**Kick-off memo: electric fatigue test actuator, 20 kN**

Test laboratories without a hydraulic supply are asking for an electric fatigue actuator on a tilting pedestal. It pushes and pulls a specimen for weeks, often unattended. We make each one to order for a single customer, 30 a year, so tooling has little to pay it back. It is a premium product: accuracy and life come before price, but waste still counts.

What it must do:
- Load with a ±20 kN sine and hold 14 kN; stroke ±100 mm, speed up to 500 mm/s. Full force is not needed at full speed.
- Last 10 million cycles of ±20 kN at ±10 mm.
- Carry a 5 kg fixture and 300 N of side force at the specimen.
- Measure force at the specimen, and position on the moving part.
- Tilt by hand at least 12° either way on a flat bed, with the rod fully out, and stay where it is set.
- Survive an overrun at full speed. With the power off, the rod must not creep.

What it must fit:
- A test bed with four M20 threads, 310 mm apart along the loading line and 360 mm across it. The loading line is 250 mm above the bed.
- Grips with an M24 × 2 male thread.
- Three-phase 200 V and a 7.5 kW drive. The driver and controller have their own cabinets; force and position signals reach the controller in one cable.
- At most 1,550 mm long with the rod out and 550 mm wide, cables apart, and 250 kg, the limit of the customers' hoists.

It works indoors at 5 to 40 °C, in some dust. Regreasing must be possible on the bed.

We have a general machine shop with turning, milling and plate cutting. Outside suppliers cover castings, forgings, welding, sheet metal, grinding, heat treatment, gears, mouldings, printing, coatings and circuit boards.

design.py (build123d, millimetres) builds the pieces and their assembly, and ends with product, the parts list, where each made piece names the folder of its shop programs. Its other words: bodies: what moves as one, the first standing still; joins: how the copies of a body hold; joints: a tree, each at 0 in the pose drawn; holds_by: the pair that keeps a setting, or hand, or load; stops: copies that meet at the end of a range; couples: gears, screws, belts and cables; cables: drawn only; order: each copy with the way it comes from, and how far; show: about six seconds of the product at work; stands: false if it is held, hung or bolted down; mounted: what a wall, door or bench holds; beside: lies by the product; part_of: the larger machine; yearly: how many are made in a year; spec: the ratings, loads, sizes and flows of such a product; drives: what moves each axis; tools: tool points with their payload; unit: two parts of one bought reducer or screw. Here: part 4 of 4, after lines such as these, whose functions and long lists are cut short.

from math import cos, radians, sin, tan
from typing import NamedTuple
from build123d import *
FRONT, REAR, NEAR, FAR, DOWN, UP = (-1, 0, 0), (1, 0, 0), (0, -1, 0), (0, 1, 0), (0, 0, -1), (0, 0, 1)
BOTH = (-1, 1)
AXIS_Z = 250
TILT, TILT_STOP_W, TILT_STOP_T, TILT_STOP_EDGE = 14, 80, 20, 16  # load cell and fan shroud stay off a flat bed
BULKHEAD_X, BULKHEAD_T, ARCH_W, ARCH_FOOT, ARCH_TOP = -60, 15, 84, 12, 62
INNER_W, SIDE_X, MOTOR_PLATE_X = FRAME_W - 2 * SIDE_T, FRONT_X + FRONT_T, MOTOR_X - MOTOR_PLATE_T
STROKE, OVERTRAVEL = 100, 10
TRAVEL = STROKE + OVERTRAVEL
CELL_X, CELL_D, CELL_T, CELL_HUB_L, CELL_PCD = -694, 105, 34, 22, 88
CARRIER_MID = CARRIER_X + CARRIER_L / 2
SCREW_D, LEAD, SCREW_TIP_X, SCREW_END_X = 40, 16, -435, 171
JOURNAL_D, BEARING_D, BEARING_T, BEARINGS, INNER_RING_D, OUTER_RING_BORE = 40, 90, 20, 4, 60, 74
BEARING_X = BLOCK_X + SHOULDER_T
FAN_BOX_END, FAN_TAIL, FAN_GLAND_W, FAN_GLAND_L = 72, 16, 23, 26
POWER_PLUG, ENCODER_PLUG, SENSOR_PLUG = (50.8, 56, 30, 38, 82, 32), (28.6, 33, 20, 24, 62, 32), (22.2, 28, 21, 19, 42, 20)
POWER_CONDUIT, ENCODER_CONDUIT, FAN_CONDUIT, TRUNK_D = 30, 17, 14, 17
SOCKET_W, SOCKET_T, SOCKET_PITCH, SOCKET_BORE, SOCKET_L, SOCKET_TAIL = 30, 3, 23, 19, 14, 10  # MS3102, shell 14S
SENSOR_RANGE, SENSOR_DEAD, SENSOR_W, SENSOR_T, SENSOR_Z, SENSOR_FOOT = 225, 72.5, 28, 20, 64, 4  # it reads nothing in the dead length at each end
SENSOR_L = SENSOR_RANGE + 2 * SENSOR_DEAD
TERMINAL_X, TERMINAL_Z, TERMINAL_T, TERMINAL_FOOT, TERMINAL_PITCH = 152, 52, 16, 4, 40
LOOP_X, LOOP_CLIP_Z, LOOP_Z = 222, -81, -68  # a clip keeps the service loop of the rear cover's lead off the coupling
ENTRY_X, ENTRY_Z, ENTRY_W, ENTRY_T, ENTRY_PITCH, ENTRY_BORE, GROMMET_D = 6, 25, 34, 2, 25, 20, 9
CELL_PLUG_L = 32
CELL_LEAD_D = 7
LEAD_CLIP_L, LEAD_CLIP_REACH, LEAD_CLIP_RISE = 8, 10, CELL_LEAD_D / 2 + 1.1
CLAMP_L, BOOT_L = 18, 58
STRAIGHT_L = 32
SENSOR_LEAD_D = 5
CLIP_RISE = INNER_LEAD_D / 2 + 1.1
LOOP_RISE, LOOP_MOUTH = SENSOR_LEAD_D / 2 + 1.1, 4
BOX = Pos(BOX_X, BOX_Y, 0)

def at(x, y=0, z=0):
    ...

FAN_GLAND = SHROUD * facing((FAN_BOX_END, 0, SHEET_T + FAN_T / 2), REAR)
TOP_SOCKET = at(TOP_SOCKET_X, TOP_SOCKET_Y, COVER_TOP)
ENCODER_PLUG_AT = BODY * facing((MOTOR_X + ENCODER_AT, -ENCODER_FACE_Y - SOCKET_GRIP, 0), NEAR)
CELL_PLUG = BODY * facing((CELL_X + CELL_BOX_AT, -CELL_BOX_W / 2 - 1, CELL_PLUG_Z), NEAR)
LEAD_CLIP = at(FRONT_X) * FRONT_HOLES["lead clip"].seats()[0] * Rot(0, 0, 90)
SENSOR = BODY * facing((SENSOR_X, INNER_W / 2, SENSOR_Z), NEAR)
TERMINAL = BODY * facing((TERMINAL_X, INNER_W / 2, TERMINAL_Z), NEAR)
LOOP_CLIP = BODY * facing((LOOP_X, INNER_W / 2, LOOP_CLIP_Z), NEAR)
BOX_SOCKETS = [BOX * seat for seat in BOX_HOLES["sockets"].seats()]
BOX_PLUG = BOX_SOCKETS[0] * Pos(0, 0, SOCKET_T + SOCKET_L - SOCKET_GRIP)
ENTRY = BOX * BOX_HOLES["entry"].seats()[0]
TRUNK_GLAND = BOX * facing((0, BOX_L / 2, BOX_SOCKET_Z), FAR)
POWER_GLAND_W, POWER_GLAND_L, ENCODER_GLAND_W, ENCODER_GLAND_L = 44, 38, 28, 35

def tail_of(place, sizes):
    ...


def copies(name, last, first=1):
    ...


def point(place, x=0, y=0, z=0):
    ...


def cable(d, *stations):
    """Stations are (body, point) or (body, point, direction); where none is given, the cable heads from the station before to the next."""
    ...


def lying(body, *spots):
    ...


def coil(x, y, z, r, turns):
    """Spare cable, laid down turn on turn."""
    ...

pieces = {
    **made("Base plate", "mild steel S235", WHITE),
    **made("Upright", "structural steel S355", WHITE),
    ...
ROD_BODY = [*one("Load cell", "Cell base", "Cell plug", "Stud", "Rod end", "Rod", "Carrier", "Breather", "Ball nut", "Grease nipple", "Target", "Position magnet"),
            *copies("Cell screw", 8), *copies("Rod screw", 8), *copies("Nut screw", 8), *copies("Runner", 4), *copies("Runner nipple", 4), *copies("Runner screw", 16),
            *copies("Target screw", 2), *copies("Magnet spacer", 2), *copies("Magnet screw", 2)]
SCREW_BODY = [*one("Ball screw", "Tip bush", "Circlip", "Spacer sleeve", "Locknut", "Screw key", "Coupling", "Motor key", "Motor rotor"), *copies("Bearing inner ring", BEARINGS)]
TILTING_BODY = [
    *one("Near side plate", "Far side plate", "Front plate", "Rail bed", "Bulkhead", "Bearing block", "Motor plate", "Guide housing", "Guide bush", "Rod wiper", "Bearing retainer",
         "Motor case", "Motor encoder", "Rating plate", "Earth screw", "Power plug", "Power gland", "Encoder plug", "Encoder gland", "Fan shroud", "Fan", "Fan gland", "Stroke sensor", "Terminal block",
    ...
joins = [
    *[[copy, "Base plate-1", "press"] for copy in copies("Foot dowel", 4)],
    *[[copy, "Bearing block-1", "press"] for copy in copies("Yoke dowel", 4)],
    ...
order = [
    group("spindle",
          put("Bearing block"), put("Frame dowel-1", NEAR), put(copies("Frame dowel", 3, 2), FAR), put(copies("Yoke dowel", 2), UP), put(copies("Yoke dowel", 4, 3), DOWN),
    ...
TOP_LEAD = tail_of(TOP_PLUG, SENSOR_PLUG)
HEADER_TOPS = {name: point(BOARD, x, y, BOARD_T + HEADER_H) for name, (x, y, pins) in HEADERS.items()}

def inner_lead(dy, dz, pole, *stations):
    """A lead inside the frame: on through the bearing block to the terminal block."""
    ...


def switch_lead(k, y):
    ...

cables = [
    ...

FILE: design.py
    cable(ENCODER_CONDUIT, ("body", point(tail_of(ENCODER_PLUG_AT, ENCODER_PLUG), z=8), REAR), ("body", point(tail_of(ENCODER_PLUG_AT, ENCODER_PLUG), z=ENCODER_GLAND_L), REAR),
          *lying("pedestal", (619, -145, 227), (674, -136, 161), (755, -130, 63))),
    cable(FAN_CONDUIT, ("body", point(FAN_GLAND, z=8), REAR), ("body", point(FAN_GLAND, z=FAN_GLAND_L), REAR),
          *lying("pedestal", (562, 116, 206), (615, 20, 115), (710, -100, 50), (770, -150, 10))),
    cable(TRUNK_D, ("pedestal", point(TRUNK_GLAND, z=-7), FAR), ("pedestal", point(TRUNK_GLAND, z=24), FAR),
          *lying("pedestal", (321, 48, 47), (354, 102, 78), (459, 100, 91), (566, 40, 83), (658, -46, 46), (739, -185, 9))),
    cable(CELL_LEAD_D, ("rod", point(CELL_PLUG, z=CELL_PLUG_L), NEAR), *lying("rod", (-669, -185, 298), (-615, -238, 294), (-536, -221, 299)),
          ("body", point(LEAD_CLIP, 0, LEAD_CLIP_REACH, LEAD_CLIP_RISE), DOWN), *lying("body", (-426, -125, 132)),
          *lying("pedestal", (-341, -115, 71), (-250, -105, 47), *coil(-135, -42, 34, 58, 5), (0, -112, 78), (92, -118, 74), (150, -118, 47)),
          ("pedestal", point(BOX_PLUG, z=STRAIGHT_L + CLAMP_L + BOOT_L), REAR), ("pedestal", point(BOX_PLUG, z=STRAIGHT_L + 8), REAR)),
    cable(SENSOR_LEAD_D, ("body", point(TOP_LEAD, z=8), REAR), ("body", point(TOP_LEAD, z=CLAMP_L + BOOT_L), REAR), *lying("body", (410, 48, 381), (470, 35, 358), (512, 15, 322), (532, 5, 260)),
          *lying("pedestal", (538, -20, 140), (560, -90, 55), (586, -130, 8), (606, -112, 10), (569, -70, 39), (488, -20, 70), (430, 10, 108), (432, 48, 142), (494, 30, 143), (513, -50, 96),
                 (508, -130, 57), (469, -200, 30), (410, -238, 14), (368, -232, 20)),
          ("pedestal", point(ENTRY, z=ENTRY_T + 2), FAR), ("pedestal", point(ENTRY, z=-12), FAR)),
    cable(2.5, ("pedestal", point(ENTRY, z=-12), FAR), ("pedestal", point(BOX, 2, -37, 27), FAR), ("pedestal", HEADER_TOPS["Sensor header"], DOWN)),
    cable(SENSOR_LEAD_D, ("body", point(TERMINAL, 0, -10, TERMINAL_T), NEAR), *lying("body", point(TERMINAL, 6, -8, 30), point(TERMINAL, 25, -4, 36), point(TERMINAL, 57, -15, 23)),
          ("body", point(LOOP_CLIP, -27, 40, LOOP_RISE), DOWN), ("body", point(LOOP_CLIP, 0, LOOP_Z - LOOP_CLIP_Z, LOOP_RISE), REAR), ("body", point(LOOP_CLIP, 28, 41, LOOP_RISE), UP),
          ("body", point(TOP_SOCKET, 6, 22, -66)), ("body", point(TOP_SOCKET, z=-SOCKET_TAIL), UP)),
    inner_lead(-3, 3, 13, *switch_lead(0, CLIP_RISE - INNER_W / 2)),
    inner_lead(-3, -3, 3, *switch_lead(1, -72)),
    inner_lead(3.5, 0, 8, ("body", point(SENSOR, SENSOR_L, 0, SENSOR_T / 2), REAR), ("body", point(at(BULKHEAD_X + BULKHEAD_T, INNER_W / 2 - SENSOR_T / 2, SENSOR_Z)), REAR)),
    *[cable(3, ("pedestal", point(socket, z=-SOCKET_TAIL), REAR), ("pedestal", HEADER_TOPS[name], DOWN)) for socket, name in zip(BOX_SOCKETS, ("Cell header", "Auxiliary header"))],
    *[cable(3, ("pedestal", point(TRUNK_GLAND, x, z=-7), NEAR), ("pedestal", point(TRUNK_GLAND, x, z=-reach), NEAR), ("pedestal", HEADER_TOPS[name], DOWN))
      for x, reach, name in ((-2, 20, "Trunk header"), (3, 28, "Bridge header"))]]

RATED_THRUST, PEAK_THRUST = 16900, 42000
product = {
    "name": "Electric servo fatigue actuator 20 kN",
    "yearly": 30,
    "pieces": pieces,
    "bodies": {"pedestal": ["Base plate-1"], "body": TILTING_BODY, "rod": ROD_BODY, "screw": SCREW_BODY},
    "joins": joins,
    "joints": [
        {"name": "tilt", "type": "hinge", "on": "pedestal", "moves": "body", "at": [0, 0, AXIS_Z], "axis": [0, 1, 0], "range": [-TILT, TILT], "holds_by": ["Upright-1", "Trunnion pin-1"]},
        {"name": "stroke", "type": "slide", "on": "body", "moves": "rod", "at": [CARRIER_MID, 0, AXIS_Z], "axis": [-1, 0, 0], "range": [-TRAVEL, TRAVEL]},
        {"name": "screw", "type": "hinge", "on": "body", "moves": "screw", "at": [BEARING_X + 2 * BEARING_T, 0, AXIS_Z], "axis": [1, 0, 0]}],
    # Once the bumpers have given, the carrier meets the stop posts: in front they stand on the front plate, behind on the bearing block
    "stops": [{"joint": "stroke", "at": TRAVEL, "between": ["Carrier-1", "Front bumper-1"]}, {"joint": "stroke", "at": -TRAVEL, "between": ["Carrier-1", "Rear bumper-1"]},
              *[{"joint": "tilt", "at": end * TILT, "between": ["Cheek-1", "Tilt stop-1"]} for end in BOTH]],
    "couples": [{"follows": "screw", "drive": "stroke", "ratio": 360 / LEAD, "between": ["Ball screw-1", "Ball nut-1"], "unit": True}],
    # 48 N m rated and 119 N m peak, through a 16 mm lead at 90%. The rated force lasts to 400 mm/s (1500 rpm); the top speed is 1875 rpm.
    # At a sine of 20 kN and 20 mm, screw and thrust bearings last over 20 million cycles together
    "drives": [{"joint": "stroke", "by": ["Motor case-1", "Motor rotor-1"], "rated": RATED_THRUST, "peak": PEAK_THRUST, "speed": 500, "brake": False}],
    "tools": [{"on": "Load cell-1", "at": [CELL_X, 0, AXIS_Z], "payload_kg": 5}],
    "cables": cables,
    "order": order,
    "show": [{"move": {"tilt": 8}, "seconds": 0.8}, {"move": {"stroke": STROKE}, "seconds": 0.8}, {"move": {"stroke": -STROKE}, "seconds": 1},
             {"move": {"stroke": 0}, "seconds": 0.5}, {"move": {"tilt": 0}, "seconds": 0.8},
             *[{"move": {"stroke": s}, "seconds": 0.35} for s in (40, -40, 40, -40, 40, 0)]],
    "stands": False,
    "mounted": ["Base plate-1", *copies("Anchor bolt", 4)],
    "part_of": "fatigue test bed",  # a machine of its own, bolted to the user's bed
    "beside": ["Junction box-1"],
    "spec": {"grams": 131000 + 72000, "volts": 200, "watts": 7500,  # the pieces add up to more: 142 + 72 kg
             "mates": [["Load cell-1", "M24x2"]],
             "loads": [{"on": "Load cell-1", "newtons": 20000, "way": [1, 0, 0], "at": [CELL_X, 0, AXIS_Z]}],
             "work": [{"drive": "stroke", "by": "motor", "out": "stroke", "travel": 2 * STROKE, "newtons": newtons, "rated": given}
                      for newtons, given in ((14500, RATED_THRUST), (20000, PEAK_THRUST))]}}
